Our car-body plants weld two versions of one panel on the same line, and fitters change the clamp's contacts by hand at every switch.
We invite offers for a pneumatic clamping station with two indexing heads, one above the sheet and one below. Each carries two contact pieces, so that one clamping point serves both versions.

1. Quantity: 100 a year under a framework order.
2. Panel: 3 mm of sheet in all. Its underside lies 385 mm above the bench in the first version and 393 mm in the second. Fitters must be able to trim the contact height on site.
3. Force: at least 550 N on the sheet at 5 bar. Everything that carries the force is rated for 800 N.
4. Opening: the upper head swings clear at 90°/s, by an angle that fitters can set from 45° to 135°.
5. Heads: each turns at 60°/s with 4 N m, and can carry 0.5 kg of our own shaped pieces as well.
6. Loss of air: a shut clamp keeps its grip and both heads stay locked. A fitter can then free the clamp by hand.
7. Supplies: air at 6 bar, through G1/4 for the clamp and G1/8 for the heads; 24 V DC through four-pin A-coded M12 plugs. Valves, hoses, guard and stop button are ours.
8. Signals: clamp open, clamp shut, each head locked, and which contact piece is in place.
9. Space: it stands unbolted on a bench spot of 700 x 160 mm. All its movements stay within 1,000 mm length, 300 mm width and 800 mm height.
10. Mass: at most 40 kg, for two fitters to lift.
11. Duty: weld shop with spatter and dust, two shifts, one clamping a minute.
12. Price: a premium product; stoppages cost us more than the purchase.
13. Maker: a fixture builder with machining, grinding, sheet-metal, welding and printing of its own, and suppliers for castings, mouldings, forgings, extrusions, springs, heat treatment, coatings and electronics.

## Design

**What the clamping point asks of the station**

1. **Load cases.** Shut, 800 N acts between the contacts. During a change, 0.5 kg may hang on one end of the lower head, 135 mm out: 0.5 × 9.81 × 0.135 = 0.66 N m, well inside 4 N m. Wide open, about 5 kg of arm and head lies at most 0.25 m behind the clamp's shaft, so closing must first lift 12 N m.

2. **One clamp with turning contacts.** The alternative is a second clamp facing the first. A wide-open arm needs 568 mm behind the clamping point, so two need 1,136 mm, and the space is 1,000 mm. One clamp with an indexing unit on its arm and an identical unit on the fixed side needs 900 mm.

3. **The clamping force must not turn the heads.** The upper spindle stands parallel to the force, and the lower spindle's axis crosses its line. Neither index lock therefore carries clamping torque. The 8 mm between the versions comes from finger spacers of 13 and 5 mm above, and from fingers screwed on at 56 and 64 mm radius below.

**A frame that stands unbolted**

4. **Steel below, aluminium above.** The 630 x 140 x 20 mm steel plate weighs 13.7 kg and alone resists tipping with 42 N m. The open arm asks for 10 N m. Sideways, though, the whole station's 35 kg on a 140 mm foot resist only 35 × 9.81 × 0.07 = 24 N m, and a 34 N tug at 700 mm height tips it. Boltless clamps must grip the plate to the bench; whether it has an edge within their reach is still to be asked, and their force has to be worked out from the pull of hoses and spanners. Two risers of cast A356 carry the clamp and the lower unit. The tall one bends under 800 N × 168 mm = 134 N m, about 5 MPa in its 53 mm column.

**Grip without air**

5. **Toggle or direct piston.** A piston acting straight on a 28 mm crank needs 160 / 0.028 = 5.7 kN, which at 5 bar is a 120 mm bore, and it lets go without air. A toggle makes do with an oval bore of 76 x 34 mm (2,336 mm²). Half a degree before shut its link stands 8° off square to the rod, which gives 211 N m before friction at 5 bar. I rate it at 160 N m.

6. **Past dead centre.** The link stops 2° beyond square, with the crank on a hardened stop pin. At 200 N m the link carries 200 / 0.0271 = 7.4 kN. Two needle-mounted rollers pass this to a hardened, ground reaction block, so it never bends the piston rod. Once the cylinder's lower port is vented, a captive pin in the head's top, struck by hand, knocks the toggle back.

7. **Opening angle.** A screw between piston and rod lengthens the rod by 42.5 mm, which cuts the opening from 135° to 45°. The oval piston cannot turn, so a key through the bottom cap turns only the screw. The screw's head is also the cushion's plunger. Wide open, with the piston landed, 6 bar reaches 2,120 mm² of it: 1,272 N on a 21 mm lever gives 27 N m before friction, against the 12 N m needed.

8. **Arm.** It is milled from 7075, a fork on both ends of the shaft. Its 11 x 30 mm legs see 54 MPa at 800 N. Split steel caps clamp it to the 19 mm squares. Two cheeks and a cross plate carry the upper unit.

**Turning and locking a head**

9. **Rack or cams.** A rack driven by a 25 mm piston (295 N) needs a pinion of 13.6 mm radius for 4 N m and a 43 mm stroke for half a turn, and then still a lock. I use two slides, driven by air cylinders of 18 mm stroke and acting in turn on a wheel with eight pegs. The feed slide turns it 18° and the lock slide 27° more. The lock's mean torque before friction is 295 N × 14.4 mm / 0.471 rad = 9 N m. Four 45° steps of 0.75 s make the half turn.

10. **Lock.** The lock slide wedges between two pegs on flanks of 10° and 5°. The steeper needs tan 10° = 0.18 of friction; flank and guide together give 0.2 at a coefficient of 0.1. A spring adds 20 N without air. It works at every step, so it must be shot-peened valve spring wire; the model names only spring steel.

11. **Bearings.** The lower pad overhangs: with needle bearings 43.5 mm apart, 800 N becomes 2.2 kN in front and 1.4 kN behind. Thrust needles on both sides, preloaded by a nut, take the upper head's axial force; its 51 N m of tilt puts up to 1.2 kN on each needle bearing.

**Contacts, signals and hoses**

12. **Gap sets force.** Shut and empty, the fingers stand 1 mm above the pads. A 3 mm panel therefore springs the structure by 2 mm, which I estimate as 635 N. Slotted shims under every contact trim this; they slide out once the screw is slack. The 3 mm ones fitted can't do it alone, so each contact also needs a loose set of 2, 0.5, 0.2, 0.2 and 0.1 mm, cut from stainless sheet to the same outline, which isn't in the model yet. Together they make 2 to 4 mm in steps of 0.1 mm, each worth 32 N. Until the stiffness is tested, the empty gap must stay between 0.6 and 1.2 mm, which by the same estimate gives 762 to 572 N; with no gap at all, a panel would meet 953 N.

13. **Seven M12 plugs.** One serves the clamp's switch cartridge, which comes out after one screw. Four serve switches on the lock pistons, and two serve Hall switches that read magnets in the wheels. Six hoses are needed, and two short pilot lines for the check valves at the clamp. The two to the upper unit need a loop for 135°.

**Making, at 100 a year**

- Risers: sand-cast, with 1° draft and 2.5 mm of stock on milled faces.
- Plate, brackets, carriers, fingers: sawn or milled steel, blackened against rust.
- Slides, rollers, the toggle's two pins, crank shaft: hardened, then ground where they run.
- Housings, shells, arm: milled aluminium. No casting die pays at this volume.
- Cylinder tube: sawn from an oval extrusion.
- Slide guides: bronze, with channel and bore cut in one set-up, because their play becomes the head's play.
- Switch cartridge: printed nylon.
- Bought: bearings, composite bushes, seals, dowels, screws, switches, plugs, check valves.

**Assembly and service**

1. Dowel and screw the risers to the plate, then add clamp bracket and spacer block.
2. Lay the toggle in one head shell, close the other, then add tie rods, top cap, piston, tube, bottom cap and tie nuts. Each cap already has its check valve. Fit the cartridge and mount the clamp.
3. Build each indexing unit round its spindle, set the preload, then fit pistons, spring, caps and switches.
4. Mount the lower unit and its head, the arm, and the adapter with the upper unit.
5. Shim to the panel.

The opening is reset with 78 mm of free height under the cylinder.

**Check against the brief**

- Panel heights: met, 385 and 393 mm. Trimming on site: not met as modelled; the loose shims must be added, and then give up to 1 mm either way (point 12). What the pad's shims gain, the finger's must lose.
- 550 N at 5 bar: to be tested; 635 N rests on an estimated stiffness.
- 800 N rating: to be tested. In the heads, the lower carrier sees 107 MPa.
- Opening 45° to 135°: met by 42.5 mm of screw travel (point 7), which leaves about 14 mm of thread in the rod.
- 90°/s and 60°/s: to be tested.
- 4 N m: to be tested. I expect about 4.5 N m with poor grease, but only 3.4 N m run dry, so greasing is a duty.
- 0.5 kg per head: met, about 0.7 N m with its centre at the contact, against 3.4 N m even when run dry.
- Loss of air: to be tested for grip, locks and release by hand. The open arm has no brake and can fall; the plant's valves can't trap its air once a hose tears. Both cylinder ports therefore have a pilot-operated check valve screwed in, each with a hand vent: the lower so that the shut clamp can still be freed, both so that repairs start without pressure. How far the arm sinks on its trapped air is to be tested. An open arm must be propped before either vent is opened.
- Supplies: met, with G1/4 in the clamp's check valves, G1/8 in both indexing units, and 24 V switches on four-pin A-coded M12 plugs.
- Signals: each one has its switch; reading the magnets through the housings' walls is to be tested.
- Space: met, 900 x 271 x 708 mm of the 1,000 x 300 x 800 mm in motion without hoses and cables, whose loops must be laid within the rest, on a 630 x 140 mm foot for the 700 x 160 mm spot. Standing safely unbolted is not met yet (point 4).
- Mass: about 35 kg by estimate; to be weighed.
- Duty: to be tested. Two 8-hour shifts make 960 clampings a day, and up to 3,840 double strokes of each lock if the version changes every time. The lock spring's fatigue life must be worked out for that, and seals and nylon cartridge tried in spatter and dust.
- Price: not costed.

One more trade-off: 0.04 mm of slide play at the 22 mm peg radius becomes 0.25 mm at the lower pads. The buyer must say whether the panel allows that; if not, the slides need a closer fit.

**Open points**

The model that follows still lacks three things, which hold up its release:

- the plate's hold on the bench
- the loose shims
- the lock spring's wire grade

design.py (build123d, millimetres) builds the pieces and their assembly, and ends with product, the parts list, where each made piece names the folder of its shop programs. Its other words: bodies: what moves as one, the first standing still; joins: how the copies of a body hold; joints: a tree, each at 0 in the pose drawn; holds_by: the pair that keeps a setting, or hand, or load; stops: copies that meet at the end of a range; loops: pins that close a linkage; followers: pushed along until they touch; springs: their two ends; cables: drawn only; order: each copy with the way it comes from, and how far; show: about six seconds of the product at work; pushed: stays until it is moved on; yearly: how many are made in a year; spec: the ratings, loads, sizes and flows of such a product; drives: what moves each axis; tools: tool points with their payload; tolerances: datums, sizes and fits that matter, by piece. Part 1 of 3:

FILE: design.py
"""Clamping station: a pneumatic toggle clamp and two indexing heads, each with two contact pieces."""
import math

from build123d import *


# ---------------------------------------------------------------- standard sizes
PITCH = {3: 0.5, 4: 0.7, 5: 0.8, 6: 1, 8: 1.25, 10: 1.5, 12: 1.75}  # ISO coarse threads
CORE = {3: 2.5, 4: 3.3, 5: 4.2, 6: 5, 8: 6.8, 10: 8.5, 12: 10.2}  # tap drills
CLEAR = {3: 3.4, 4: 4.5, 5: 5.5, 6: 6.6, 8: 9, 10: 11, 12: 13.5}
SINK = {3: 6, 4: 8, 5: 10, 6: 11, 8: 14}  # counterbores
HEAD = {3: 5.5, 4: 7, 5: 8.5, 6: 10, 8: 13, 10: 16, 12: 18}  # ISO 4762
KEY = {3: 2.5, 4: 3, 5: 4, 6: 5, 8: 6, 10: 8, 12: 10}
G18, G14 = 9.728, 13.157  # ISO 228 air ports G1/8 and G1/4
PORT_DEEP = {G18: 8, G14: 13}
PITCH.update({G18: 0.907, G14: 1.337})
CORE.update({G18: 8.8, G14: 11.8})
DRILL_POINT = 140
LEAD = 0.5  # lead-in chamfers
ROOT = 0.5  # inside corners of hardened pieces
RUN = 0.04  # running clearance, taken off the shaft
TIGHT, DOWEL_OVER = 0.02, 0.01  # the piece that keeps a dowel is reamed under size; the dowel is m6
DOWEL_SLIDE = 1  # a pair's second dowel lies in a slot that is so much longer, and only clocks the piece
SEAL_LEAD, SEAL_LEAD_ANGLE = 0.4, 20  # ISO 3601-2: leads an O-ring into its bore
TAG = 18  # square data tags

# ---------------------------------------------------------------- base and risers
BASE_L, BASE_W, BASE_T = 630, 140, 20
TALL_X, TALL_H = -184, 228
SHORT_X, SHORT_H = 193, 175
FOOT_L, FOOT_W, FOOT_T = 168, 90, 21
FOOT_SEAT = 55  # the screws' seats begin this far from the middle
RELIEF_L, RELIEF_H = 64, 5
PRY_W, PRY_L = 10, 12  # notch for a lever, to lift the foot off its dowels
COLUMN = 53
CROWN_L, CROWN_T, CROWN_SEAT = 96, 21, 32
CAST_STOCK, DRAFT = 2.5, 1
FOOT_SCREWS = [(x, y) for x in (-68, 68) for y in (-22, 22)]
FOOT_DOWELS = [(-47, -14), (47, -14)]
FOOT_SLOT_DEEP = 17.5
CROWN_SCREWS = [(x, y) for x in (-40, 40) for y in (-15, 15)]
CROWN_DOWELS, CROWN_DOWEL_DEEP = [(-40, 0), (40, 0)], 10

# ---------------------------------------------------------------- toggle clamp, measured from its shaft
SHAFT_X, SHAFT_Z = -268, 386
OPEN, FULL_OPEN = 13, 135
HALF, HALF_TOP, HALF_DISC = 24, 23, 22.5  # half widths: mounting band, head, relief for the arm
DISC_R = 38
HEAD_TOP, HEAD_STEP, HEAD_BOTTOM = 54, -33, -131
NOSE_X, MOUNT_X, LUG_X, BACK_X, BACK_LUG_X = 22, 12, 19, -86, -91
RECESS_TOP, RECESS_BOTTOM = -39, -95
MOUNT_SCREWS = [(y, z) for z in (-51, -83) for y in (-15, 15)]  # front face of a size 50 clamp: M8 at 30 x 32
MOUNT_DOWELS = [(-15, -67), (15, -67)]
KEYWAY_Z, KEYWAY_W, KEYWAY_DEEP = -80, 12, 3
SIDE_HOLES = [(x, KEYWAY_Z + z) for x in (-65, -10) for z in (-22.5, 22.5)]  # side faces: M8 at 55 x 45
LABEL_AT, LABEL_L, LABEL_H, LABEL_DEEP = (-38, -66), 42, 10, 0.5
SHELL_SCREWS = [(-62, -5), (9, -104)]
SHELL_SEAT = 14.5
SHELL_DOWELS = [(-62, 10), (-1, -126)]
JOURNAL, SQUARE, BUSH_D, BUSH_L, BUSH_FLANGE, BUSH_WALL = 25, 19, 28, 11.5, 35, 1.5  # journals and bushes
# The toggle: crank, link, and the rod's line behind the shaft
CRANK, LINK_SPAN, ROD_X = 28, 43, -35
PRELOAD = 0.2  # the link is graded so much longer than its span: half takes up the pins' play, half presses the crank on its stop
LINK = LINK_SPAN + PRELOAD
CRANK_LEAN = math.degrees(math.asin((LINK_SPAN + ROD_X) / CRANK))  # forward of upright when shut, which leaves it a lever of 21 mm when wide open
LOCKED = 28.3  # the fork's pin at the top of its stroke, with the link 2 degrees past its dead centre
PIN, HUB_R, CRANK_R, EYE_R, SMALL_EYE_R, EYE_BORE = 12, 16, 10, 10.5, 9.5, 14
ROLLER, ROLLER_W, ROLLER_BORE, ROLLER_SHIM = 22, 10, 15, 1  # the shim is thicker than the fork pin's end play, which keeps it on the pin
CHEEK, LINK_T, SLOT, CRANK_SLOT_Z = 10.9, 10, 10.2, 3
ROOM, TRACK, SLIT = 12.5, 18.5, 7.5  # depths in each shell: toggle, roller groove, switch slot
ROOM_TOP, ROOM_NOSE, ROOM_FLOOR, SLIT_TOP = 45, 19.2, -127, HEAD_STEP - 1
TRACK_X, TRACK_W, TRACK_END = ROD_X - ROLLER / 2, ROLLER + 0.2, -67
BLOCK_T, BLOCK_FOOT, BLOCK_WEB, BLOCK_ROOF = 7, -76, (6, 33), LOCKED + ROLLER / 2
BLOCK_PLAY, BLOCK_FOOT_PLAY = 0.05, 0.2  # the block seats on its back and its top; its foot is free
STOP_D, STOP_L, STOP_SLANT = 6, 35, 52
RELEASE_D, RELEASE_HEAD, RELEASE_T, RELEASE_FOOT = 7.8, 12, 2, 32
FORK_L, FORK_HALF, FORK_SLOT = 58, 7, 13
FLAG_T, FLAG_SCREWS, FLAG_TOP, FLAG_TIP, FLAG_REACH, FLAG_Y = 1.5, (-29, -36), -25, (-64, -71), -38, -5
FLAG_LEG, FLAG_SCREW_Y, FLAG_EDGE, FLAG_FOOT = -19, 1, 5, -40
ROD_D, ROD_L, ROD_STUD, ROD_RELIEF, ROD_THREAD = 16, 132.25, 14, 2.5, 59
ROD_PLAY = 0.08  # of which the chrome and the pressing of the bush take half
ROD_FLATS, ROD_FLATS_L = 14, 9  # for the spanner
ROD_WAY = 20  # square opening in the head's floor
# The flat cylinder
BORE_L, BORE_W, TUBE_WALL, TUBE_L = 76, 34, 4, 109
CAP_L, CAP_W, TOP_CAP_T, BOTTOM_CAP_T = 100, 44, 26, 22
SPIGOT, FACE_CORD, FACE_GROOVE_W, FACE_GROOVE_DEEP = 3.5, 1.8, 2.4, 1.4
TUBE_LEAD, TUBE_LEAD_ANGLE = 0.9, 30  # leads the piston's ring in
TUBE_TOP = HEAD_BOTTOM - TOP_CAP_T
TUBE_BOTTOM = TUBE_TOP - TUBE_L
TIES = [(x, y) for x in (-41, 41) for y in (-16.5, 16.5)]
TIE_L, TIE_IN, TIE_THREAD, NUT_RECESS = 167, 11, 14, 8
TOP_PORT_Z, BOTTOM_PORT_Z, DUCT_X = 13, -9.5, 33
VALVE_D, VALVE_L, VALVE_STUB, VALVE_WAY, VALVE_PILOT_Z = 22, 45, 10, 7, 12  # check valves in the caps' rear ports; the upper one passes under the switch cartridge
GLAND_D, GLAND_DEEP, ROD_BUSH_L, ROD_SEAL_H = 24, 16, 10, 5
PISTON_T, PISTON_CORD, PISTON_GROOVE_W, PISTON_GROOVE_DEEP, NUT_POCKET = 18, 3, 4, 2.5, 6
PISTON_BOSS, PISTON_RELIEF = 24, 1
ADJUST_HEAD, ADJUST_HEAD_H, ADJUST_L, ADJUST_KEY, ADJUST_SEAL_Z, ADJUST_GROOVE = 16, 12, 74, 6, 7, 7.6
ADJUST_PLAIN = PISTON_T - NUT_POCKET - 2
KEY_PLUG_SUNK = 3
CUSHION_D, CUSHION_FLOOR, BLEED_X, ORIFICE = 16.5, -13, -20, 0.6
CUSHION_CORD, CUSHION_GROOVE, CUSHION_GROOVE_W, CUSHION_GROOVE_Z = 2.5, 20.2, 3.3, -1.3
# The switch cartridge
FLANGE_T, FLANGE_W, FLANGE_TOP = 5, 44, -99
BOX_DEEP, BOX_W, BOX_H, BOX_WALL, BOX_END, PLUG_Z, PLUG_L = 24, 42, 24, 2, 4, -113, 24
BOX_BACK, CARTRIDGE_SCREW = BACK_LUG_X - FLANGE_T - BOX_DEEP, (-15, -108)
BLADE_Y, BLADE_X, STRIP_T = 3, -60, 3
SWITCH_X, SWITCH_SIZE, CLOSED_Z, OPENED_Z, SWITCH_SLIDE = -68, (14, 6.5, 8), -38.5, -122, 44
BOARD_FROM, BOARD_TO, BOARD_H, BOARD_T, BOARD_X = -9.5, 18.5, 19, 1.6, -112.5
BOARD_HOLES, LAMPS = [(-6.2, -6.2), (6, 6.2)], [(14.5, z) for z in (-6, 0, 6)]
WIRE_WAY_Z, LAMP_LEGS, LAMP_LIFT, LEAD_PADS, PAD_PITCH = -108, 2.54, 1.5, [(-4.5, 6.5), (2, -6.5)], 2
PLUG_PINS = [(1.77 * x, 1.77 * y) for x, y in ((1, 1), (-1, 1), (-1, -1), (1, -1))]  # IEC 61076-2-101, M12 A-coded

# ---------------------------------------------------------------- arm and adapter, as they stand when the clamp is shut
LEG_IN, LEG_OUT, POST_IN, POST_OUT = 24.5, 35.5, 28, 45
POST_BACK, POST_FRONT, POST_TOP = 13, 43, 150
FLARE = (45, 72)
BRIDGE_FROM, BRIDGE_TO, BRIDGE_RELIEF = 85, 130, 2
HUB_HALF, HUB_NOSE, SPLIT, CAP_SCREW_AT, CAP_EAR, CAP_CROWN = 26, 46, 0.5, 20, 13, 21
CHEEK_IN, CHEEK_LOW = 33, 102
CHEEK_SCREW_SUNK, CHEEK_SCREW, CHEEK_DOWEL = 110, 126, 142
DOWEL_SLOT_DEEP = 15
CHEEK_Y = (CHEEK_IN + POST_OUT) / 2
CROSS_T, CROSS_LOW, CROSS_TOP = 18, 110, 166
CROSS_SCREWS, CROSS_DOWEL = (131, 146), 161
BLIND_DOWEL, DOWEL_IN_PLATE, DOWEL_IN_CHEEK = 117, 8, 9  # a second dowel, which takes the clamping moment off the screws' friction
UPPER_X, UPPER_Z = 188, 109  # axis and front face of the upper unit

# ---------------------------------------------------------------- indexing unit: z along the spindle, from the front face inward
UNIT_NEAR, UNIT_L, UNIT_W, UNIT_H, COLLAR_H = 32, 110, 62, 73, 4
UNIT_FAR = UNIT_L - UNIT_NEAR
BACK_SCREWS = [(x, y) for x in (-21, 21) for y in (-19, 19)]
BACK_DOWELS = [(-27, 0), (60, 0)]
END_SCREWS = [(y, z) for y in (-24, 24) for z in (29.5, 44.5)]
END_KEY_Z, END_KEY_W, END_KEY_DEEP = 37, 6, 2
LOCK_AT, FEED_AT = (-12.5, 48), (12.5, 23)  # the two cylinders, across and along the spindle
PORTS = [(-15, 22), (15, 49)]
PAD_FROM, PAD_DEEP = 32, 0.5
SENSOR_X, SENSOR_W, SENSOR_SCREW_Z, SENSOR_PLUG_Z, SENSOR_H, SENSOR_PLUG_H = (42, 61), 18.6, 25, 10, 19, 35
GREASE_Z, GREASE_WAY_Z = (7, 65), 5.8
PLUG_BORE, PLUG_FROM, PLUG_T, CLIP_GROOVE, CLIP_T = 28, 70.5, 4.5, 29.4, 1.2
PLUG_SEAT = 27  # narrower than the circlip's bore, so that the cap's ring passes the groove untouched
STATION_SCREWS, STATION_BOX, STATION_T, STATION_PLUG_H = (-25, -17), (-29, 8, -8, 8), 7, 24  # the switch on the far side
# The wheel
WHEEL_Z, WHEEL_D, WHEEL_T, WHEEL_BORE, WHEEL_HUB, WHEEL_L = 35.5, 53, 6, 18, 26, 11
WHEEL_FROM, WHEEL_KEY, WHEEL_KEY_L, WHEEL_KEY_SUNK = WHEEL_Z - WHEEL_T / 2, 4, 10, 2.5  # DIN 6885 A
KEYWAY_TO = WHEEL_BORE / 2 + 1.8
PEG_D, PEG_L, PEG_R, PEGS = 5, 16, 22, 8
MAGNET_D, MAGNET_L, MAGNET_FLOOR = 4, 5, 21.3
# The two slides and their guides, with z from a cylinder's axis toward the wheel
SLIDE_W, SLIDE_T, SLIDE_LEG, SLIDE_END, SLIDE_FORK, SLIDE_PLAY = 37, 8, -16.5, 23, 22, RUN
TONGUE_W, TONGUE_GROOVE, TONGUE_T, TONGUE_PLAY, CAM_H, CAM_PLAY = 41, 41.4, 4, 0.1, 5.2, 0.03
STROKE, OVER_TRAVEL = 18, 0.8  # the lock's wedge seats short of its cylinder's end, and so takes up play and wear
LOCK_STROKE, CATCH = STROKE - OVER_TRAVEL, 2.8  # a slide meets its peg after CATCH
LOCK_PEG, FEED_SHARE = 69, 18  # degrees: the peg on the wedge's outer flank, and the feed's share of a step
FEED_PEG = 90 - LOCK_PEG - FEED_SHARE
WEDGE, WEDGE_BACK, LOCK_TIP, LOCK_KNEE = 10, 5, 4.3, 6.2
FEED_RAMP, FEED_LAND, FEED_BACK, FEED_TIP, FEED_BEND, FEED_KNEE = 27, 3, 8, 2, 13, 20.5
GUIDE_W, GUIDE_END, GUIDE_BACK, GUIDE_FLOOR, GUIDE_BOSS, GUIDE_SUNK, GUIDE_PLAY = 48, 32, -8, -5.3, 32, 3.2, 0.2
GUIDE_SCREWS, GUIDE_PIN_X, GUIDE_PIN_D, GUIDE_PIN_L, GUIDE_PIN_IN = [(3, s * 23.1) for s in (-1, 1)], 21.5, 3, 8, 5
WHEEL_ROOM, ROOM_FRONT, ROOM_BACK, ROOM_END = 54, FEED_AT[1] + GUIDE_BACK, LOCK_AT[1] - GUIDE_BACK, SLIDE_END + STROKE + 0.2
# Their cylinders
AIR_BORE, AIR_FROM, AIR_DUCT_X, AIR_PISTON_T, AIR_CORD = 25, 45.4, 46.5, 6.6, 1.8
AIR_END = AIR_FROM + AIR_PISTON_T + STROKE
AIR_GROOVE_W, AIR_GROOVE_DEEP, AIR_GROOVE_Z, PLUG_GROOVE_Z = 2.4, 1.5, 3.2, 1
STEM_D, STEM_L, STEM_BORE, STEM_DEEP, STEM_STUD, STEM_TAP, STEM_RELIEF = 10, AIR_FROM - SLIDE_END, 8.2, 27, 7, 8.5, 1.5
PISTON_PINS = 14  # across the holes for the pin spanner
STEM_CORD, STEM_GROOVE, STEM_GROOVE_W, STEM_SEAL_X = 1.5, 12.5, 2, (ROOM_END + AIR_FROM) / 2
RING_MAGNET, RING_MAGNET_BORE, RING_MAGNET_T, RING_MAGNET_Z = 24, 18, 2, 0.2
SLANT_DUCT_D, SLANT_DUCT_L, SLANT_DUCT_R = 2, 20, AIR_BORE / 2
SPRING_STUB, SPRING_GROOVE, SPRING_SUNK = 5.4, 8.6, 3  # the spring's seat in the cap
SPRING_END = AIR_END + SPRING_SUNK
SPRING_WIRE, SPRING_D, SPRING_COILS, SPRING_FREE, SPRING_FITTED = 0.9, 7.8, 24, 72, STEM_DEEP + LOCK_STROKE + SPRING_SUNK
# Spindle and bearings
SPINDLE_D, SPINDLE_BORE, SPINDLE_END, SPINDLE_PITCH, NEEDLE_D, NEEDLE_L, INNER_RING_L = 20, 8, 17, 1, 26, 10, 20
THRUST_D, THRUST_T, FLANGE_WASHER_T, NUT_WASHER_T, NUT_T, NUT_PINS = 35, 3, 2.75, 1, 5.5, 26
FRONT_THRUST_Z, NUT_Z = 2, UNIT_H - NUT_T
FRONT_WEB_Z, REAR_WEB_Z = FRONT_THRUST_Z + FLANGE_WASHER_T + THRUST_T, NUT_Z - NUT_WASHER_T - THRUST_T
WEB_BORE, FRONT_CUP_Z, REAR_CUP_Z = 21, 8.75, 52.25  # a web stops each needle cup and backs its thrust washer
INNER_RING_Z, SPINDLE_THREAD_Z, WHEEL_PRESS, RING_PRESS = NUT_Z - 0.2 - INNER_RING_L, NUT_Z - 1, 0.02, 0.01
WHEEL_SEAT_END = INNER_RING_Z - 0.5  # so that the ring bears on the wheel
FRONT_SEAT, REAR_SEAT, CUP_OVER = NEEDLE_D - 0.02, NEEDLE_D - 0.03, 0.03  # HK2010 seats: N6 in steel, R6 in aluminium; a drawn cup is oversize until it is pressed in
COVER_FROM, COVER_TO, COVER_W, COVER_T, COVER_SPIGOT = -29.5, 49.5, 57, 4, 55  # the cover lies behind the carrier
COLLAR_D, LIP_SEAL_D, REAR_SEAL_D, REAR_SEAL_H = 55, 52, 42, 4
COVER_SCREWS = [(x, y) for x in (-24, 44) for y in (-23, 23)]
FLANGE_D, FLANGE_Z, PILOT_D, PILOT_H, FLANGE_PCD = 42, -5, 16, 2, 30
FLANGE_SCREWS = [(FLANGE_PCD / 2 * math.cos(math.radians(a)), FLANGE_PCD / 2 * math.sin(math.radians(a))) for a in (45, 135, 225, 315)]
FLANGE_DOWELS = [(0, -FLANGE_PCD / 2), (0, FLANGE_PCD / 2)]

# ---------------------------------------------------------------- the two heads
DISC_D, CARRIER_SEAT = 78, 5.5
CARRIER_SLOT_DEEP, ELBOW_SLOT_DEEP = 7.5, 11
STEP = 8  # the second pair of contact pieces meets this much higher
BAR, DOWEL_SPAN, SHIM_L, SHIM_T = 15, 14, 52, 3
UPPER_T, UPPER_LUG, UPPER_SCREW_R, FINGER_L, FINGER_W = 14, 49, 27, 70, 20
SPACER_THIN = 5
LOWER_X, LOWER_Z = 48, 258  # front face and axis of the lower unit
LOWER_T, LOWER_SCREW_R, LOWER_LUG_PAST = 12, 56, 21
LOWER_SCREWS = (-LOWER_SCREW_R, LOWER_SCREW_R + STEP)
ELBOW_T, ELBOW_IN, ELBOW_UNDER, ELBOW_SEAT, ELBOW_L, PAD_AT = 16, 22, 29, 49, 69, 46
PAD_L, PAD_H, PAD_RISE = 46, 19, 1.5
PANEL, FLEX = 3, 2
PAD_TOP = LOWER_Z + LOWER_SCREW_R + ELBOW_SEAT + SHIM_T + PAD_H
FINGER_SEAT = SHAFT_Z + UPPER_Z + FLANGE_Z - UPPER_T - SPACER_THIN - STEP - SHIM_T
FINGER_H = FINGER_SEAT - (PAD_TOP + PANEL - FLEX)  # shut and empty, a finger stands lower than the panel's top by the flex

# ---------------------------------------------------------------- fixed brackets
BRACKET_W, BRACKET_FRONT, BRACKET_DECK, BRACKET_NOSE, BRACKET_LIP, BRACKET_DROP, BRACKET_SEAT = 47, -215, 278, -117, 13, 212, 29
NOSE_HOLES, DECK_HOLES = (269, 254, 239, 224), (-171, -156, -141)
STAND_W, STAND_T, STAND_BLOCK_T, SHELF_T, SHELF_END = 56, 9, 16, 15, 242
SHELF_SCREWS = [(x, y) for x in (-22, 25) for y in (-15, 15)]
SHELF_DOWELS = [(-8, 0), (12, 0)]
SHELF_FILLET = 10.5  # the cutter's radius under the shelf
NUT_RELIEF = 1  # keeps the bracket off the spindle's end and nut

X, Y, Z = Vector(1, 0, 0), Vector(0, 1, 0), Vector(0, 0, 1)
UP, DOWN = (Align.CENTER, Align.CENTER, Align.MIN), (Align.CENTER, Align.CENTER, Align.MAX)
SIDES = (-1, 1)
SQUARE_TO_SPLIT = (X + Z).normalized()  # the way from an arm cap to its arm
ALONG_SPLIT = (X - Z).normalized()
SPLIT_PLANE = Plane(origin=(0, 0, 0), x_dir=ALONG_SPLIT, z_dir=-Y)


def tan(degrees):
    return math.tan(math.radians(degrees))


def polar(radius, degrees):
    return radius * math.cos(math.radians(degrees)), radius * math.sin(math.radians(degrees))


def crank_pin(opening):
    return polar(CRANK, 90 - CRANK_LEAN + opening)


def fork_height(opening):
    """Height of the fork's pin above the shaft, with the arm open by so many degrees."""
    x, z = crank_pin(opening)
    return z - math.sqrt(LINK**2 - (x - ROD_X) ** 2)


STOP_AT = [a + b for a, b in zip(crank_pin(0), polar(CRANK_R + STOP_D / 2, STOP_SLANT))]


# ---------------------------------------------------------------- features
def seat(point, out, along=None):
    """The place of a hole or a screw: z points out of the face."""
    return Plane(origin=point, x_dir=along, z_dir=out).location


def side_plane(y):
    """A plane that is drawn in x and z."""
    return Plane.XZ.offset(-y)


def profile(plane, *corners):
    """A polygon; a corner's third number is its radius."""
    with BuildSketch(plane) as sketch:
        Polygon(*[c[:2] for c in corners], align=None)
        for x, y, *radius in corners:
            if any(radius):
                fillet(sketch.vertices().sort_by_distance((x, y, 0))[0], radius[0])
    return sketch.sketch


def window(plane, x0, x1, y0, y1, *radius):
    return profile(plane, (x0, y0, *radius), (x1, y0, *radius), (x1, y1, *radius), (x0, y1, *radius))


def block(x, y, z, mode=Mode.ADD):
    """A box between two values on each axis."""
    with Locations((sum(x) / 2, sum(y) / 2, sum(z) / 2)):
        Box(*[abs(b - a) for a, b in (x, y, z)], mode=mode)


def turned(*corners, mode=Mode.ADD):
    """A profile of (diameter, z) about the z axis."""
    revolve(profile(Plane.XZ, *[(d / 2, *rest) for d, *rest in corners]), Axis.Z, mode=mode)


def bore(points, out, d, depth, lead=0):
    """A hole with a flat floor, or through, and its lead-in."""
    with Locations(*[seat(p, out) for p in points]):
        Cylinder(d / 2, depth, align=DOWN, mode=Mode.SUBTRACT)
        if lead:
            Cone(d / 2, d / 2 + lead, lead, align=DOWN, mode=Mode.SUBTRACT)


def seal_bore(points, out, d, depth):
    """A bore that an O-ring is pushed into."""
    bore(points, out, d, depth)
    with Locations(*[seat(p, out) for p in points]):
        Cone(d / 2, d / 2 + SEAL_LEAD, SEAL_LEAD / tan(SEAL_LEAD_ANGLE), align=DOWN, mode=Mode.SUBTRACT)


def dowel_slot(point, out, along, d, depth):
    """As wide as its dowel, and longer in the line of the pair."""
    with BuildSketch(Plane(origin=point, x_dir=along, z_dir=out)) as slot:
        SlotOverall(d + DOWEL_SLIDE, d)
    extrude(slot.sketch, -depth, mode=Mode.SUBTRACT)


def drill(points, out, d, depth):
    """A blind hole that ends in the drill's point."""
    bore(points, out, d, depth)
    with Locations(*[seat(Vector(p) - out * depth, out) for p in points]):
        Cone(0, d / 2, d / 2 / tan(DRILL_POINT / 2), align=DOWN, mode=Mode.SUBTRACT)


def tap(points, out, d, depth, pitches=3):
    """A blind thread, drilled some pitches deeper."""
    bore(points, out, d, depth)
    drill(points, out, CORE[d], depth + pitches * PITCH[d])


def counterbore(points, out, d, through, sunk):
    bore(points, out, CLEAR[d], through)
    bore(points, out, SINK[d], sunk)


def countersink(points, out, d, through):
    """For ISO 10642."""
    bore(points, out, CLEAR[d], through, lead=(2.24 * d - CLEAR[d]) / 2)


def pocket(floor, out, root):
    """Cut from its floor outward, with rounded roots."""
    cutter = Solid.extrude(floor.face(), out * 20)
    add(cutter.fillet(root, cutter.faces().sort_by(Axis((0, 0, 0), out))[0].edges()) if root else cutter, mode=Mode.SUBTRACT)


def socket(z, across, depth):
    with BuildSketch(Plane.XY.offset(z)) as hexagon:
        RegularPolygon(across / 2, 6, major_radius=False)
    extrude(hexagon.sketch, -depth, mode=Mode.SUBTRACT)


def oval(z, grow=0):
    """The flat cylinder's bore, grown by so much all round."""
    with BuildSketch(Plane.XY.offset(z)) as sketch:
        SlotOverall(BORE_L + 2 * grow, BORE_W + 2 * grow)
    return sketch.sketch


def level(spots, z, x0=0):
    return [(x0 + x, y, z) for x, y in spots]


# ---------------------------------------------------------------- base, risers, brackets
def make_base_plate():
    with BuildPart() as plate:
        Box(BASE_L, BASE_W, BASE_T, align=UP)
        for x in (TALL_X, SHORT_X):
            bore(level(FOOT_SCREWS, BASE_T, x), Z, 12, BASE_T)
            bore(level(FOOT_DOWELS, BASE_T, x), Z, 8 - TIGHT, BASE_T)
    return plate.part


def riser_casting(height):
    """As it leaves the sand: parted on y = 0, with stock on sole, crown and screw seats."""
    top, under, deck = height + CAST_STOCK, height - CROWN_T - CAST_STOCK, FOOT_T + CAST_STOCK
    with BuildPart() as foot:
        half = [(RELIEF_L / 2 - 2, RELIEF_H, 4), (RELIEF_L / 2 + 2, -CAST_STOCK), (FOOT_L / 2, -CAST_STOCK), (FOOT_L / 2, deck, 4)]
        extrude(profile(Plane.XZ, *half, *[(-x, *rest) for x, *rest in half[::-1]]), FOOT_W / 2, both=True, taper=DRAFT)
        fillet([e for f in foot.faces().filter_by(Axis.Y) for e in f.edges() if e.center().Z > RELIEF_H + 2], 3)
    with BuildPart() as casting:
        half = [(COLUMN / 2, deck - 8), (COLUMN / 2, under, 4), (CROWN_L / 2, under), (CROWN_L / 2, top)]
        extrude(profile(Plane.XZ, *half, *[(-x, *rest) for x, *rest in half[::-1]]), COLUMN / 2, both=True, taper=DRAFT)
        fillet([e for f in casting.faces().filter_by(Axis.Y) for e in f.edges() if deck < e.center().Z < under + 1], 4)
        add(foot.part)
        root = casting.edges().filter_by_position(Axis.Z, deck - 1, deck + 1)
        fillet([e for e in root if all(max(abs(v.X), abs(v.Y)) < COLUMN / 2 + 1 for v in e.vertices())], 3.5)
    return casting.part


def riser(height, outer_end):
    with BuildPart() as part:
        add(riser_casting(height))
        block((-FOOT_L, FOOT_L), (-FOOT_W, FOOT_W), (0, -2 * CAST_STOCK), Mode.SUBTRACT)
        block((-FOOT_L, FOOT_L), (-FOOT_W, FOOT_W), (height, height + 2 * CAST_STOCK), Mode.SUBTRACT)
        for s in SIDES:
            block((s * FOOT_SEAT, s * FOOT_L), (-FOOT_W, FOOT_W), (FOOT_T, FOOT_T + 5), Mode.SUBTRACT)
            block((s * CROWN_SEAT, s * CROWN_L), (-FOOT_W, FOOT_W), (height - CROWN_T, height - CROWN_T - 5), Mode.SUBTRACT)
        with BuildSketch():
            with Locations((outer_end * FOOT_L / 2, 0)):
                SlotOverall(2 * PRY_L, PRY_W)
        extrude(amount=RELIEF_H, mode=Mode.SUBTRACT)
        bore(level(FOOT_SCREWS, 0), -Z, CLEAR[12], FOOT_T + 3)
        bore(level(FOOT_DOWELS, 0), -Z, 8, FOOT_T + 3)
        dowel_slot((*FOOT_DOWELS[1], 0), -Z, X, 8, FOOT_SLOT_DEEP)
        bore(level(CROWN_SCREWS, height), Z, CLEAR[8], CROWN_T)
        bore(level(CROWN_DOWELS, height), Z, 6 - TIGHT, CROWN_T)
    return part.part


def make_tall_riser():
    return riser(TALL_H, -1)


def make_short_riser():
    return riser(SHORT_H, 1)


def make_clamp_bracket():
    """Its origin lies on the floor under the middle of the base."""
    face, sole, top, low = SHAFT_X + MOUNT_X, BASE_T + TALL_H, SHAFT_Z + RECESS_TOP - 0.1, SHAFT_Z + RECESS_BOTTOM + 0.1
    heel, lip = SHAFT_X + LUG_X + 0.5, BRACKET_NOSE - BRACKET_LIP
    with BuildPart() as part:
        extrude(profile(Plane.XZ, (face, top), (face, low), (heel, low), (heel, sole + 8), (heel + 8, sole), (lip, sole), (lip, BRACKET_DROP), (BRACKET_NOSE, BRACKET_DROP),
                        (BRACKET_NOSE, BRACKET_DECK), (BRACKET_FRONT, BRACKET_DECK, 6.5), (BRACKET_FRONT, top)), BRACKET_W / 2, both=True)
        counterbore([(BRACKET_FRONT, y, SHAFT_Z + z) for y, z in MOUNT_SCREWS], X, 8, BRACKET_FRONT - face, BRACKET_FRONT - face - BRACKET_SEAT)
        drill([(face, y, SHAFT_Z + z) for y, z in MOUNT_DOWELS], -X, 8 - TIGHT, 12)
        tap(level(CROWN_SCREWS, sole, TALL_X), -Z, 8, 16)
        clocking, locating = level(CROWN_DOWELS, sole, TALL_X)
        drill([locating], -Z, 6, CROWN_DOWEL_DEEP)
        dowel_slot(clocking, -Z, X, 6, CROWN_DOWEL_DEEP)
        tap([(x, 0, BRACKET_DECK) for x in DECK_HOLES], Z, 6, 9)
        tap([(BRACKET_NOSE, 0, z) for z in NOSE_HOLES[:2]], X, 6, 10)
        bore([(BRACKET_NOSE, 0, z) for z in NOSE_HOLES[2:]], X, 6, BRACKET_LIP)
    return part.part


def make_spacer_block():
    with BuildPart() as part:
        Box(CROWN_L, STAND_W, STAND_BLOCK_T, align=UP)
        bore(level(CROWN_SCREWS + SHELF_SCREWS, STAND_BLOCK_T), Z, 8, STAND_BLOCK_T)
        for pair in (CROWN_DOWELS, SHELF_DOWELS):
            locating, clocking = level(pair, STAND_BLOCK_T)
            bore([locating], Z, 6, STAND_BLOCK_T)
            dowel_slot(clocking, Z, X, 6, STAND_BLOCK_T)
    return part.part


def make_unit_bracket():
    """Its origin lies on the floor under the middle of the base."""
    face, sole = LOWER_X + UNIT_H, BASE_T + SHORT_H + STAND_BLOCK_T
    back, top, ledge = face + STAND_T, LOWER_Z + UNIT_NEAR + 0.1, LOWER_Z - UNIT_FAR - 0.1
    with BuildPart() as part:
        extrude(profile(Plane.XZ, (face - 4, top + 2), (face - 4, top), (face, top), (face, ledge), (face - 4, ledge), (face - 4, ledge - 6), (back, ledge - 6), (back, sole, SHELF_FILLET),
                        (SHELF_END, sole), (SHELF_END, sole + SHELF_T), (back, sole + SHELF_T), (back, top + 2)), STAND_W / 2, both=True)
        bore([(face, 0, LOWER_Z)], -X, THRUST_D + 1, NUT_RELIEF)
        bore([(face, y, LOWER_Z - x) for x, y in BACK_SCREWS], -X, CLEAR[8], STAND_T)
        locating, clocking = [(face, y, LOWER_Z - x) for x, y in BACK_DOWELS]
        bore([locating], -X, 6, STAND_T + 2)
        dowel_slot(clocking, -X, Z, 6, STAND_T + 2)
        bore(level(SHELF_SCREWS, sole, SHORT_X), -Z, CLEAR[8], SHELF_T)
        bore(level(SHELF_DOWELS, sole, SHORT_X), -Z, 6 - TIGHT, SHELF_T)
    return part.part


# ---------------------------------------------------------------- clamp head
def block_outline(y, play=0, foot_play=0):
    """The reaction block lies behind the rollers' whole way, and hooks over its end."""
    face, back, nose, foot = TRACK_X + play, TRACK_X - BLOCK_T, TRACK_X + TRACK_W - BLOCK_PLAY + play, BLOCK_FOOT - foot_play
    return profile(side_plane(y), (back, foot, 3.2), (face, foot, 3.2), (face, BLOCK_ROOF, 5.2), (nose, BLOCK_ROOF), (nose, ROOM_TOP, 3.2), (back, ROOM_TOP, 3.2))


def shell(s):
    """One half of the head: s is -1 toward the viewer, 1 away."""
    out, joint, front, tight = Y * s, side_plane(0), TRACK_X + TRACK_W, TIGHT if s > 0 else 0
    on = lambda spots, y: [(x, s * y, z) for x, z in spots]
    with BuildPart() as part:
        extrude(profile(joint, (LUG_X, HEAD_BOTTOM), (LUG_X, RECESS_BOTTOM), (MOUNT_X, RECESS_BOTTOM), (MOUNT_X, RECESS_TOP), (NOSE_X, RECESS_TOP), (NOSE_X, HEAD_TOP, 9),
                        (-57, HEAD_TOP, 12), (-76, -22, 12), (BACK_X - 3, HEAD_STEP), (BACK_X - 3, RECESS_TOP), (BACK_X, RECESS_TOP), (BACK_X, RECESS_BOTTOM),
                        (BACK_LUG_X, RECESS_BOTTOM), (BACK_LUG_X, HEAD_BOTTOM)), HALF, dir=out)
        # Outside: the narrower head, the relief for the arm, the key groove and the seat of the type plate
        block((-100, 30), (s * HALF_TOP, s * HALF), (HEAD_STEP, HEAD_TOP), Mode.SUBTRACT)
        with BuildSketch(side_plane(s * HALF_DISC)):
            Circle(DISC_R)
            with Locations((0, HEAD_STEP)):
                Rectangle(2 * DISC_R, DISC_R, align=(Align.CENTER, Align.MAX), mode=Mode.SUBTRACT)
        extrude(amount=HALF, dir=out, mode=Mode.SUBTRACT)
        block((-100, 30), (s * (HALF - KEYWAY_DEEP), s * HALF), (KEYWAY_Z - KEYWAY_W / 2, KEYWAY_Z + KEYWAY_W / 2), Mode.SUBTRACT)
        if s < 0:
            with BuildSketch(side_plane(-HALF)):
                with Locations(LABEL_AT):
                    RectangleRounded(LABEL_L, LABEL_H, 2.2)
            extrude(amount=LABEL_DEEP, dir=Y, mode=Mode.SUBTRACT)
        # Inside: room for the toggle, roller groove, seat of the reaction block, switch slot, and the ways for rod and release pin
        extrude(profile(joint, (TRACK_X, ROOM_TOP, 5.2), (TRACK_X, ROOM_FLOOR, 5.2), (front + 2, ROOM_FLOOR, 5.2), (front + 2, -52, 10), (-12, -32), (6, -20, 10), (ROOM_NOSE, -10, 10),
                        (ROOM_NOSE, ROOM_TOP, 5.2)), ROOM, dir=out, mode=Mode.SUBTRACT)
        extrude(window(joint, TRACK_X, front, TRACK_END, ROOM_TOP, 5.2), TRACK, dir=out, mode=Mode.SUBTRACT)
        extrude(block_outline(0, BLOCK_PLAY, BLOCK_FOOT_PLAY), TRACK, dir=out, mode=Mode.SUBTRACT)
        extrude(profile(joint, (ROD_X, 6), (-55, 6, 3.2), (-55, SLIT_TOP), (-100, SLIT_TOP), (-100, ROOM_FLOOR), (ROD_X, ROOM_FLOOR)),
                SLIT, dir=out, mode=Mode.SUBTRACT)
        block((ROD_X - ROD_WAY / 2, ROD_X + ROD_WAY / 2), (0, s * ROD_WAY / 2), (HEAD_BOTTOM, ROOM_FLOOR + 6), Mode.SUBTRACT)
        way = RELEASE_D / 2 + 0.1
        block((ROD_X - way, ROD_X + way), (0, s * way), (ROOM_TOP - 1, HEAD_TOP), Mode.SUBTRACT)
        bore(on([(0, 0)], ROOM), -out, BUSH_D, HALF, lead=1)
        drill(on([STOP_AT], ROOM), -out, STOP_D - tight, 6.5)
        bore(on(SHELL_DOWELS, 0), -out, 5 - tight, HALF)
        if s < 0:
            counterbore(on(SHELL_SCREWS, HALF), out, 8, HALF, HALF - SHELL_SEAT)
            tap([(BACK_LUG_X, *CARTRIDGE_SCREW)], -X, 4, 9)
        else:
            bore(on(SHELL_SCREWS, 0), -out, 8, HALF)
        # Mounting holes at the side and in front, and the tie rods' threads
        tap(on(SIDE_HOLES, HALF), out, 8, 10)
        tap([(MOUNT_X, y, z) for y, z in MOUNT_SCREWS if y * s > 0], X, 8, 12.5)
        drill([(MOUNT_X, y, z) for y, z in MOUNT_DOWELS if y * s > 0], X, 8, 11)
        tap([(ROD_X + x, y, HEAD_BOTTOM) for x, y in TIES if y * s > 0], -Z, 6, TIE_IN + 1)
    return part.part


def make_near_shell():
    return shell(-1)


def make_far_shell():
    return shell(1)


def make_reaction_block():
    """The rollers' hard track, and the stop that ends the rod's stroke. The flag passes between its legs, the release pin between its hooks."""
    with BuildPart() as part:
        extrude(block_outline(0), TRACK - BLOCK_PLAY, both=True)
        for low, high in ((2 * BLOCK_FOOT, BLOCK_WEB[0]), (BLOCK_WEB[1], 2 * ROOM_TOP)):
            extrude(window(Plane.YZ.offset(TRACK_X), -SLIT, SLIT, low, high, 5.2), ROLLER + BLOCK_T, both=True, mode=Mode.SUBTRACT)
    return part.part


def two_eyes(plane, large, small, span):
    """A lever's outline: two circles along the plane's x, and their tangents."""
    slant = math.degrees(math.acos((large - small) / span))
    (lx, ly), (sx, sy) = polar(large, slant), polar(small, slant)
    with BuildSketch(plane) as sketch:
        Circle(large)
        Polygon((lx, -ly), (span + sx, -sy), (span + sx, sy), (lx, ly), align=None)
        with Locations((span, 0)):
            Circle(small)
    return sketch.sketch


def make_crank_shaft(stock=0, root=ROOT):
    """The crank stands along z. stock: left on journals and pin hole for grinding."""
    journal = (JOURNAL - RUN) / 2
    with BuildPart() as part:
        extrude(two_eyes(Plane.ZX, HUB_R, CRANK_R, CRANK), CHEEK, both=True)  # the crank
        half = [(HUB_R - 1, CHEEK), (journal + stock, CHEEK, root), (journal + stock, HALF), (journal, HALF), (journal, LEG_OUT), (0, LEG_OUT)]
        revolve(profile(Plane.XY, *half, *[(r, -y, *rest) for r, y, *rest in half[::-1]]), Axis.Y)
        for s in SIDES:
            for turn in range(0, 360, 90):
                extrude(window(Plane.XY.rotated((0, turn - CRANK_LEAN, 0)), SQUARE / 2, HUB_R, s * HALF, s * POST_OUT, root), HUB_R, both=True, mode=Mode.SUBTRACT)
            drill([(0, s * LEG_OUT, 0)], Y * s, 3, 4)
        extrude(window(Plane.YZ, -SLOT / 2, SLOT / 2, CRANK_SLOT_Z, 2 * CRANK, root), HUB_R, both=True, mode=Mode.SUBTRACT)
        bore([(0, CHEEK, CRANK)], Y, PIN - 2 * stock, 2 * CHEEK)
    return part.part


def make_link():
    """Its smaller eye lies in the crank, clear of the stop pin."""
    with BuildPart() as part:
        extrude(two_eyes(Plane.XZ, EYE_R, SMALL_EYE_R, LINK), LINK_T / 2, both=True)
        bore([(x, LINK_T / 2, 0) for x in (0, LINK)], Y, EYE_BORE, LINK_T, lead=LEAD)
    return part.part


def make_rod_fork():
    with BuildPart() as part:
        with BuildSketch(Plane.XZ):
            Circle(EYE_R)
            Rectangle(2 * EYE_R, FORK_L, align=(Align.CENTER, Align.MAX))
        extrude(amount=FORK_HALF, both=True)
        block((-EYE_R, EYE_R), (-SLOT / 2, SLOT / 2), (-FORK_SLOT, EYE_R), Mode.SUBTRACT)
        bore([(0, FORK_HALF, 0)], Y, PIN, 2 * FORK_HALF)
        tap([(0, 0, -FORK_L)], -Z, 10, ROD_STUD + 1)
        tap([(-EYE_R, FLAG_SCREW_Y, z) for z in FLAG_SCREWS], -X, 3, 6)
    return part.part


def pin(d, length, lead=LEAD):
    with BuildPart() as part:
        Cylinder(d / 2, length, align=UP)
        chamfer(part.edges().filter_by(GeomType.CIRCLE), lead)
    return part.part


def make_crank_pin():
    return pin(PIN - RUN, 2 * ROOM - 0.4)


def make_fork_pin():
    return pin(PIN - RUN, 2 * TRACK - 0.4)


def make_guide_roller():
    """It runs on a full set of needles, laid in grease on the fork's pin."""
    with BuildPart() as part:
        Cylinder(ROLLER / 2, ROLLER_W, align=UP)
        Hole(ROLLER_BORE / 2)
        chamfer(part.edges().filter_by(GeomType.CIRCLE), LEAD)
    return part.part


def make_release_pin():
    """A blow on its head knocks the toggle back over its dead centre."""
    foot = RELEASE_FOOT - HEAD_TOP
    with BuildPart() as part:
        turned((0, foot), (RELEASE_HEAD, foot), (RELEASE_HEAD, foot + RELEASE_T), (RELEASE_D, foot + RELEASE_T), (RELEASE_D, 0), (RELEASE_HEAD, 0),
               (RELEASE_HEAD, RELEASE_T - LEAD), (RELEASE_HEAD - 2 * LEAD, RELEASE_T), (0, RELEASE_T))
    return part.part


def make_switch_flag():
    """In the fork's coordinates."""
    x, foot = -EYE_R, FLAG_FOOT
    with BuildPart() as part:
        extrude(profile(Plane.XY.offset(foot), (x, FLAG_EDGE), (x - FLAG_T, FLAG_EDGE), (x - FLAG_T, FLAG_Y, FLAG_T), (FLAG_LEG, FLAG_Y), (FLAG_LEG, FLAG_Y - FLAG_T),
                        (x, FLAG_Y - FLAG_T, 2 * FLAG_T)), FLAG_TOP - foot, dir=Z)
        edge = x - 2 * FLAG_T - 0.5
        extrude(profile(side_plane(FLAG_Y), (edge, foot), (FLAG_LEG, foot), (FLAG_LEG, FLAG_TIP[0]), (FLAG_REACH, FLAG_TIP[0]), (FLAG_REACH, FLAG_TIP[1]), (edge, FLAG_TIP[1])), FLAG_T, dir=-Y)
        bore([(x, FLAG_SCREW_Y, z) for z in FLAG_SCREWS], X, CLEAR[3], FLAG_T)
    return part.part


# ---------------------------------------------------------------- flat cylinder, about the rod's axis
def make_cylinder_tube():
    with BuildPart() as part:
        extrude(oval(0, TUBE_WALL), TUBE_L)
        extrude(oval(0), TUBE_L, mode=Mode.SUBTRACT)
        for z, inward in ((0, 1), (TUBE_L, -1)):
            loft([oval(z, TUBE_LEAD), oval(z + inward * TUBE_LEAD / tan(TUBE_LEAD_ANGLE))], mode=Mode.SUBTRACT)
    return part.part


def end_cap(thickness):
    """From the tube's end at z = 0, with the spigot and the seal's groove on the tube's side."""
    way = math.copysign(1, thickness)
    with BuildPart() as part:
        extrude(window(Plane.XY, -CAP_L / 2, CAP_L / 2, -CAP_W / 2, CAP_W / 2, 2), thickness, dir=Z)
        extrude(oval(0, TUBE_LEAD + FACE_GROOVE_W), way * FACE_GROOVE_DEEP, mode=Mode.SUBTRACT)
        extrude(oval(0, TUBE_LEAD), way * FACE_GROOVE_DEEP)
        extrude(oval(0, -0.1), -way * SPIGOT)
        bore(level(TIES, 0), Z * -way, CLEAR[6], abs(thickness))
    return part.part


def make_top_cap():
    with BuildPart() as part:
        add(end_cap(TOP_CAP_T))
        bore([(0, 0, TOP_CAP_T)], Z, GLAND_D, GLAND_DEEP, lead=LEAD)
        bore([(0, 0, TOP_CAP_T)], Z, ROD_D + 0.5, TOP_CAP_T + SPIGOT)
        for s in SIDES:  # a port at either end; the front one is plugged
            tap([(s * CAP_L / 2, 0, TOP_PORT_Z)], X * s, G14, PORT_DEEP[G14])
            drill([(s * DUCT_X, 0, -SPIGOT)], -Z, 6, SPIGOT + TOP_PORT_Z + 1)
    return part.part


def make_bottom_cap():
    with BuildPart() as part:
        add(end_cap(-BOTTOM_CAP_T))
        for x, y in TIES:  # room for the nuts
            sx, sy = math.copysign(1, x), math.copysign(1, y)
            extrude(window(Plane.XY.offset(-BOTTOM_CAP_T), x - 8.5 * sx, x + 20 * sx, y - 8.5 * sy, y + 20 * sy, 6), NUT_RECESS, dir=Z, mode=Mode.SUBTRACT)
        # Cushion pocket with its ring's groove and its bleed, the port, and the plugged way for the key that sets the opening
        bore([(0, 0, SPIGOT)], Z, CUSHION_D, SPIGOT - CUSHION_FLOOR, lead=LEAD)
        bore([(0, 0, CUSHION_GROOVE_Z)], -Z, CUSHION_GROOVE, CUSHION_GROOVE_W)
        tap([(BLEED_X, 0, SPIGOT)], Z, 4, 6.5)
        tap([(-CAP_L / 2, 0, BOTTOM_PORT_Z)], -X, G14, PORT_DEEP[G14])
        bore([(-CAP_L / 2, 0, BOTTOM_PORT_Z)], -X, 5, CAP_L / 2)
        bore([(BLEED_X, 0, SPIGOT)], Z, 2, SPIGOT - BOTTOM_PORT_Z)
        bore([(0, 0, -BOTTOM_CAP_T)], -Z, 16, KEY_PLUG_SUNK)
        bore([(0, 0, -BOTTOM_CAP_T)], -Z, G18, BOTTOM_CAP_T + CUSHION_FLOOR)
    return part.part


def make_rod_bush():
    """Pressed into the top cap over the seal; its collar locates the cylinder in the head."""
    collar = ROD_WAY - 0.1
    with BuildPart() as part:
        turned((ROD_D, -ROD_BUSH_L + LEAD), (ROD_D + 2 * LEAD, -ROD_BUSH_L), (GLAND_D - 1, -ROD_BUSH_L), (GLAND_D + 0.04, -ROD_BUSH_L + LEAD), (GLAND_D + 0.04, 0), (collar, 0),
               (collar, 3 - LEAD), (collar - 2 * LEAD, 3), (ROD_D + 2 * LEAD, 3), (ROD_D, 3 - LEAD))
    return part.part


def make_piston_rod():
    """Hollow for the adjusting screw; z = 0 is the shoulder under the fork."""
    d = ROD_D - ROD_PLAY
    with BuildPart() as part:
        turned((0, -ROD_L), (d - 2, -ROD_L), (d, -ROD_L + 2), (d, -2), (d - 2, 0), (7.6, 0), (7.6, ROD_RELIEF), (10, ROD_RELIEF), (10, ROD_STUD - 1), (8, ROD_STUD), (0, ROD_STUD))
        tap([(0, 0, -ROD_L)], -Z, 10, ROD_THREAD)
        for s in SIDES:
            block((s * ROD_FLATS / 2, s * ROD_D), (-ROD_D, ROD_D), (-ROD_FLATS_L, 0), Mode.SUBTRACT)
    return part.part


def make_clamp_piston():
    """Only its boss lands on the bottom cap, so that the air gets under its face to start the closing stroke."""
    with BuildPart() as part:
        extrude(oval(PISTON_RELIEF, -0.2), PISTON_T - PISTON_RELIEF)
        Cylinder(PISTON_BOSS / 2, PISTON_RELIEF, align=UP)
        groove = (PISTON_T - PISTON_GROOVE_W) / 2
        extrude(oval(groove), PISTON_GROOVE_W, mode=Mode.SUBTRACT)
        extrude(oval(groove, -PISTON_GROOVE_DEEP), PISTON_GROOVE_W)
        bore([(0, 0, PISTON_T)], Z, 24, NUT_POCKET)
        bore([(0, 0, 0)], -Z, 10, PISTON_T, lead=1)
    return part.part


def make_adjusting_screw():
    """Pinched in the piston by a locked nut, so that it turns only by the key; screwing it 42 mm out of the rod cuts the opening from 135 to 45 degrees. Its head is the cushion's plunger."""
    plain, d = ADJUST_PLAIN, 10 - RUN
    with BuildPart() as part:
        turned((0, -ADJUST_HEAD_H), (ADJUST_HEAD - 2, -ADJUST_HEAD_H), (ADJUST_HEAD, 2.5 - ADJUST_HEAD_H), (ADJUST_HEAD, 0), (d, 0), (d, ADJUST_SEAL_Z - 1), (ADJUST_GROOVE, ADJUST_SEAL_Z - 1),
               (ADJUST_GROOVE, ADJUST_SEAL_Z + 1), (d, ADJUST_SEAL_Z + 1), (d, plain), (10, plain), (10, ADJUST_L - 1), (8, ADJUST_L), (0, ADJUST_L))
        socket(6 - ADJUST_HEAD_H, ADJUST_KEY, 6)
        drill([(0, 0, -ADJUST_HEAD_H)], -Z, ADJUST_KEY, 7)
    return part.part


def make_tie_rod():
    return pin(6, TIE_L)

# ---------------------------------------------------------------- switch cartridge, in the clamp's coordinates
def make_cartridge_rail():
    """Flange, the strip that closes the head's slot, and the blade that carries the switches."""
    half, low, high = SLIT - 0.3, ROOM_FLOOR + 0.3, SLIT_TOP - 0.3
    with BuildPart() as part:
        extrude(window(Plane.YZ.offset(BACK_LUG_X), -FLANGE_W / 2, FLANGE_W / 2, HEAD_BOTTOM, FLANGE_TOP, 2), FLANGE_T, dir=-X)
        block((BACK_LUG_X, BACK_X), (-half, half), (low, RECESS_BOTTOM), Mode.ADD)
        block((BACK_X, BACK_X + STRIP_T), (-half, half), (low, high))
        block((BACK_X, BLADE_X), (BLADE_Y, half), (low, high))
        for width, depth in ((CLEAR[3], half), (6.4, 2)):
            with BuildSketch(side_plane(half)):
                with Locations((SWITCH_X, OPENED_Z + SWITCH_SLIDE / 2)):
                    SlotCenterToCenter(SWITCH_SLIDE, width, rotation=90)
                with Locations((SWITCH_X, CLOSED_Z)):
                    Circle(width / 2)
            extrude(amount=depth, dir=-Y, mode=Mode.SUBTRACT)
        bore([(BACK_LUG_X - FLANGE_T, -0.5, WIRE_WAY_Z)], -X, 6.5, FLANGE_T + BACK_X + STRIP_T - BACK_LUG_X)
        bore([(BACK_LUG_X, *CARTRIDGE_SCREW)], X, CLEAR[4], FLANGE_T)
        bore([(BACK_LUG_X - FLANGE_T, CARTRIDGE_SCREW[0], 2 * PLUG_Z - CARTRIDGE_SCREW[1])], -X, 3.4, 3)
    return part.part


def make_plug_housing():
    face, (sy, sz) = BACK_LUG_X - FLANGE_T, CARTRIDGE_SCREW
    with BuildPart() as part:
        extrude(window(Plane.YZ.offset(face), -BOX_W / 2, BOX_W / 2, PLUG_Z - BOX_H / 2, PLUG_Z + BOX_H / 2, 3), BOX_DEEP, dir=-X)
        fillet(part.faces().sort_by(Axis.X)[0].edges(), 1.5)
        # Room for the board, its two bosses, and a peg that clocks the housing
        extrude(window(Plane.YZ.offset(face), BOARD_FROM - 0.5, BOX_W / 2 - BOX_WALL, PLUG_Z - BOX_H / 2 + BOX_WALL, PLUG_Z + BOX_H / 2 - BOX_WALL), BOX_DEEP - BOX_END, dir=-X, mode=Mode.SUBTRACT)
        with Locations(*[seat((BOX_BACK + 1, y, PLUG_Z + z), X) for y, z in BOARD_HOLES]):
            Cylinder(2.3, BOARD_X - BOX_BACK - 1, align=UP)
        bore([(BOARD_X, y, PLUG_Z + z) for y, z in BOARD_HOLES], X, 1.8, 5.8)
        with Locations(seat((face, sy, 2 * PLUG_Z - sz), X)):
            Cylinder(1.5, 2.5, align=UP)
        bore([(BOX_BACK, 0, PLUG_Z)], -X, 10.2, BOX_END)
        bore([(BOX_BACK, y, PLUG_Z + z) for y, z in LAMPS], -X, 3.4, BOX_END)
        counterbore([(BOX_BACK, sy, sz)], -X, 4, BOX_DEEP, 2)
    return part.part


def make_lamp_board():
    """Its x runs along the clamp's -y, from the plug's axis."""
    with BuildPart() as part:
        extrude(window(Plane.XY, -BOARD_TO, -BOARD_FROM, -BOARD_H / 2, BOARD_H / 2), BOARD_T, dir=Z)
        bore([(-y, z, BOARD_T) for y, z in BOARD_HOLES], Z, 2.4, BOARD_T)
        bore(level(PLUG_PINS, BOARD_T), Z, 1.2, BOARD_T)
        bore([(s * LAMP_LEGS / 2 - y, z, BOARD_T) for y, z in LAMPS for s in SIDES], Z, 0.9, BOARD_T)
        bore([(k * PAD_PITCH - y, z, BOARD_T) for y, z in LEAD_PADS for k in (-1, 0, 1)], Z, 0.8, BOARD_T)
    return part.part


# ---------------------------------------------------------------- arm and adapter
def square_seat():
    return window(Plane.XZ, -SQUARE / 2, SQUARE / 2, -SQUARE / 2, SQUARE / 2, 2)


def cap_screws(n):
    return [ALONG_SPLIT * (a * CAP_SCREW_AT) + SQUARE_TO_SPLIT * n + Y * (s * (LEG_IN + LEG_OUT) / 2) for s in SIDES for a in SIDES]


def make_clamp_arm():
    low, high = [ALONG_SPLIT * (s * HUB_HALF) + SQUARE_TO_SPLIT * SPLIT for s in (1, -1)]
    with BuildPart() as part:
        extrude(profile(Plane.XZ, (low.X, low.Z), (HUB_NOSE + 2, low.Z + HUB_NOSE + 2 - low.X, 10), (POST_FRONT, FLARE[0], 30), (POST_FRONT, POST_TOP), (POST_BACK, POST_TOP),
                        (POST_BACK, high.Z + POST_BACK - high.X, 20), (high.X, high.Z)), POST_OUT, both=True)
        # From the front: the legs flare out to two posts
        half = [(LEG_OUT, -30), (LEG_OUT, FLARE[0], 30), (POST_OUT, FLARE[1], 30), (POST_OUT, POST_TOP), (POST_IN, POST_TOP), (POST_IN, BRIDGE_TO, 8.5)]
        gap = [(POST_IN, BRIDGE_FROM, 8.5), (POST_IN, FLARE[1] - 8, 20), (LEG_IN, FLARE[0] + 6, 20), (LEG_IN, -30)]
        flip = lambda corners: [(-y, *rest) for y, *rest in corners[::-1]]
        extrude(profile(Plane.YZ, *half, *flip(half), *flip(gap), *gap), 2 * HUB_NOSE, both=True, mode=Mode.INTERSECT)
        # The bridge's underside is slanted to pass the head's back at full opening
        reach = (POST_FRONT + BRIDGE_FROM) / math.sqrt(2) + BRIDGE_RELIEF
        with BuildPart(mode=Mode.SUBTRACT):
            extrude(window(Plane(origin=(0, 0, 0), x_dir=Y, z_dir=-ALONG_SPLIT), -POST_IN, POST_IN, -reach, -30, 8.5), POST_TOP, dir=-ALONG_SPLIT)
            block((0, HUB_NOSE), (-POST_OUT, POST_OUT), (FLARE[1], POST_TOP), Mode.INTERSECT)
        extrude(square_seat(), POST_OUT, both=True, mode=Mode.SUBTRACT)
        tap(cap_screws(SPLIT), -SQUARE_TO_SPLIT, 6, 13)
        through = POST_FRONT - POST_BACK
        for s in SIDES:
            bore([(POST_BACK, s * CHEEK_Y, CHEEK_SCREW)], -X, CLEAR[6], through)
            counterbore([(POST_BACK, s * (CHEEK_Y - 0.5), CHEEK_SCREW_SUNK)], -X, 6, through, 6.5)
            bore([(POST_BACK, s * CHEEK_Y, CHEEK_DOWEL)], -X, 6, through)
        # The far dowel lies in a slot, which takes up the tolerance of the adapter's width
        dowel_slot((POST_FRONT, CHEEK_Y, CHEEK_DOWEL), X, Y, 6, DOWEL_SLOT_DEEP)
    return part.part


def make_arm_cap():
    with BuildPart() as part:
        half = [(HUB_HALF, -SPLIT), (HUB_HALF, -CAP_EAR), (CAP_SCREW_AT - 6, -CAP_EAR), (CAP_SCREW_AT - 12, -CAP_CROWN, 6)]
        extrude(profile(SPLIT_PLANE, *half, *[(-a, *rest) for a, *rest in half[::-1]]), (LEG_OUT - LEG_IN) / 2, both=True)
        extrude(square_seat(), LEG_OUT, both=True, mode=Mode.SUBTRACT)
        bore([ALONG_SPLIT * (a * CAP_SCREW_AT) - SQUARE_TO_SPLIT * CAP_EAR for a in SIDES], -SQUARE_TO_SPLIT, CLEAR[6], CAP_EAR)
    return part.part


CROSS_FACE = UPPER_X - UNIT_NEAR
CROSS_MID = CROSS_FACE - CROSS_T / 2


def cheek(s):
    thick = POST_OUT - CHEEK_IN
    with BuildPart() as part:
        extrude(profile(side_plane(s * CHEEK_IN), (POST_FRONT, CHEEK_LOW), (102, CHEEK_LOW, 40), (143, CROSS_LOW, 40), (CROSS_FACE, CROSS_LOW), (CROSS_FACE, CROSS_TOP), (140, CROSS_TOP, 40),
                        (58, POST_TOP, 40), (POST_FRONT, POST_TOP)), thick, dir=Y * s)
        tap([(POST_FRONT, s * CHEEK_Y, CHEEK_SCREW), (POST_FRONT, s * (CHEEK_Y - 0.5), CHEEK_SCREW_SUNK)], -X, 6, 18.5)
        drill([(POST_FRONT, s * CHEEK_Y, CHEEK_DOWEL)], -X, 6 - TIGHT, 12)
        counterbore([(CROSS_MID, s * POST_OUT, z) for z in CROSS_SCREWS], Y * s, 5, thick, 5.5)
        bore([(CROSS_MID, s * POST_OUT, CROSS_DOWEL)], Y * s, 5, thick)
        dowel_slot((CROSS_MID, s * CHEEK_IN, BLIND_DOWEL), -Y * s, Z, 5, DOWEL_IN_CHEEK)
    return part.part


def make_near_cheek():
    return cheek(-1)


def make_far_cheek():
    return cheek(1)
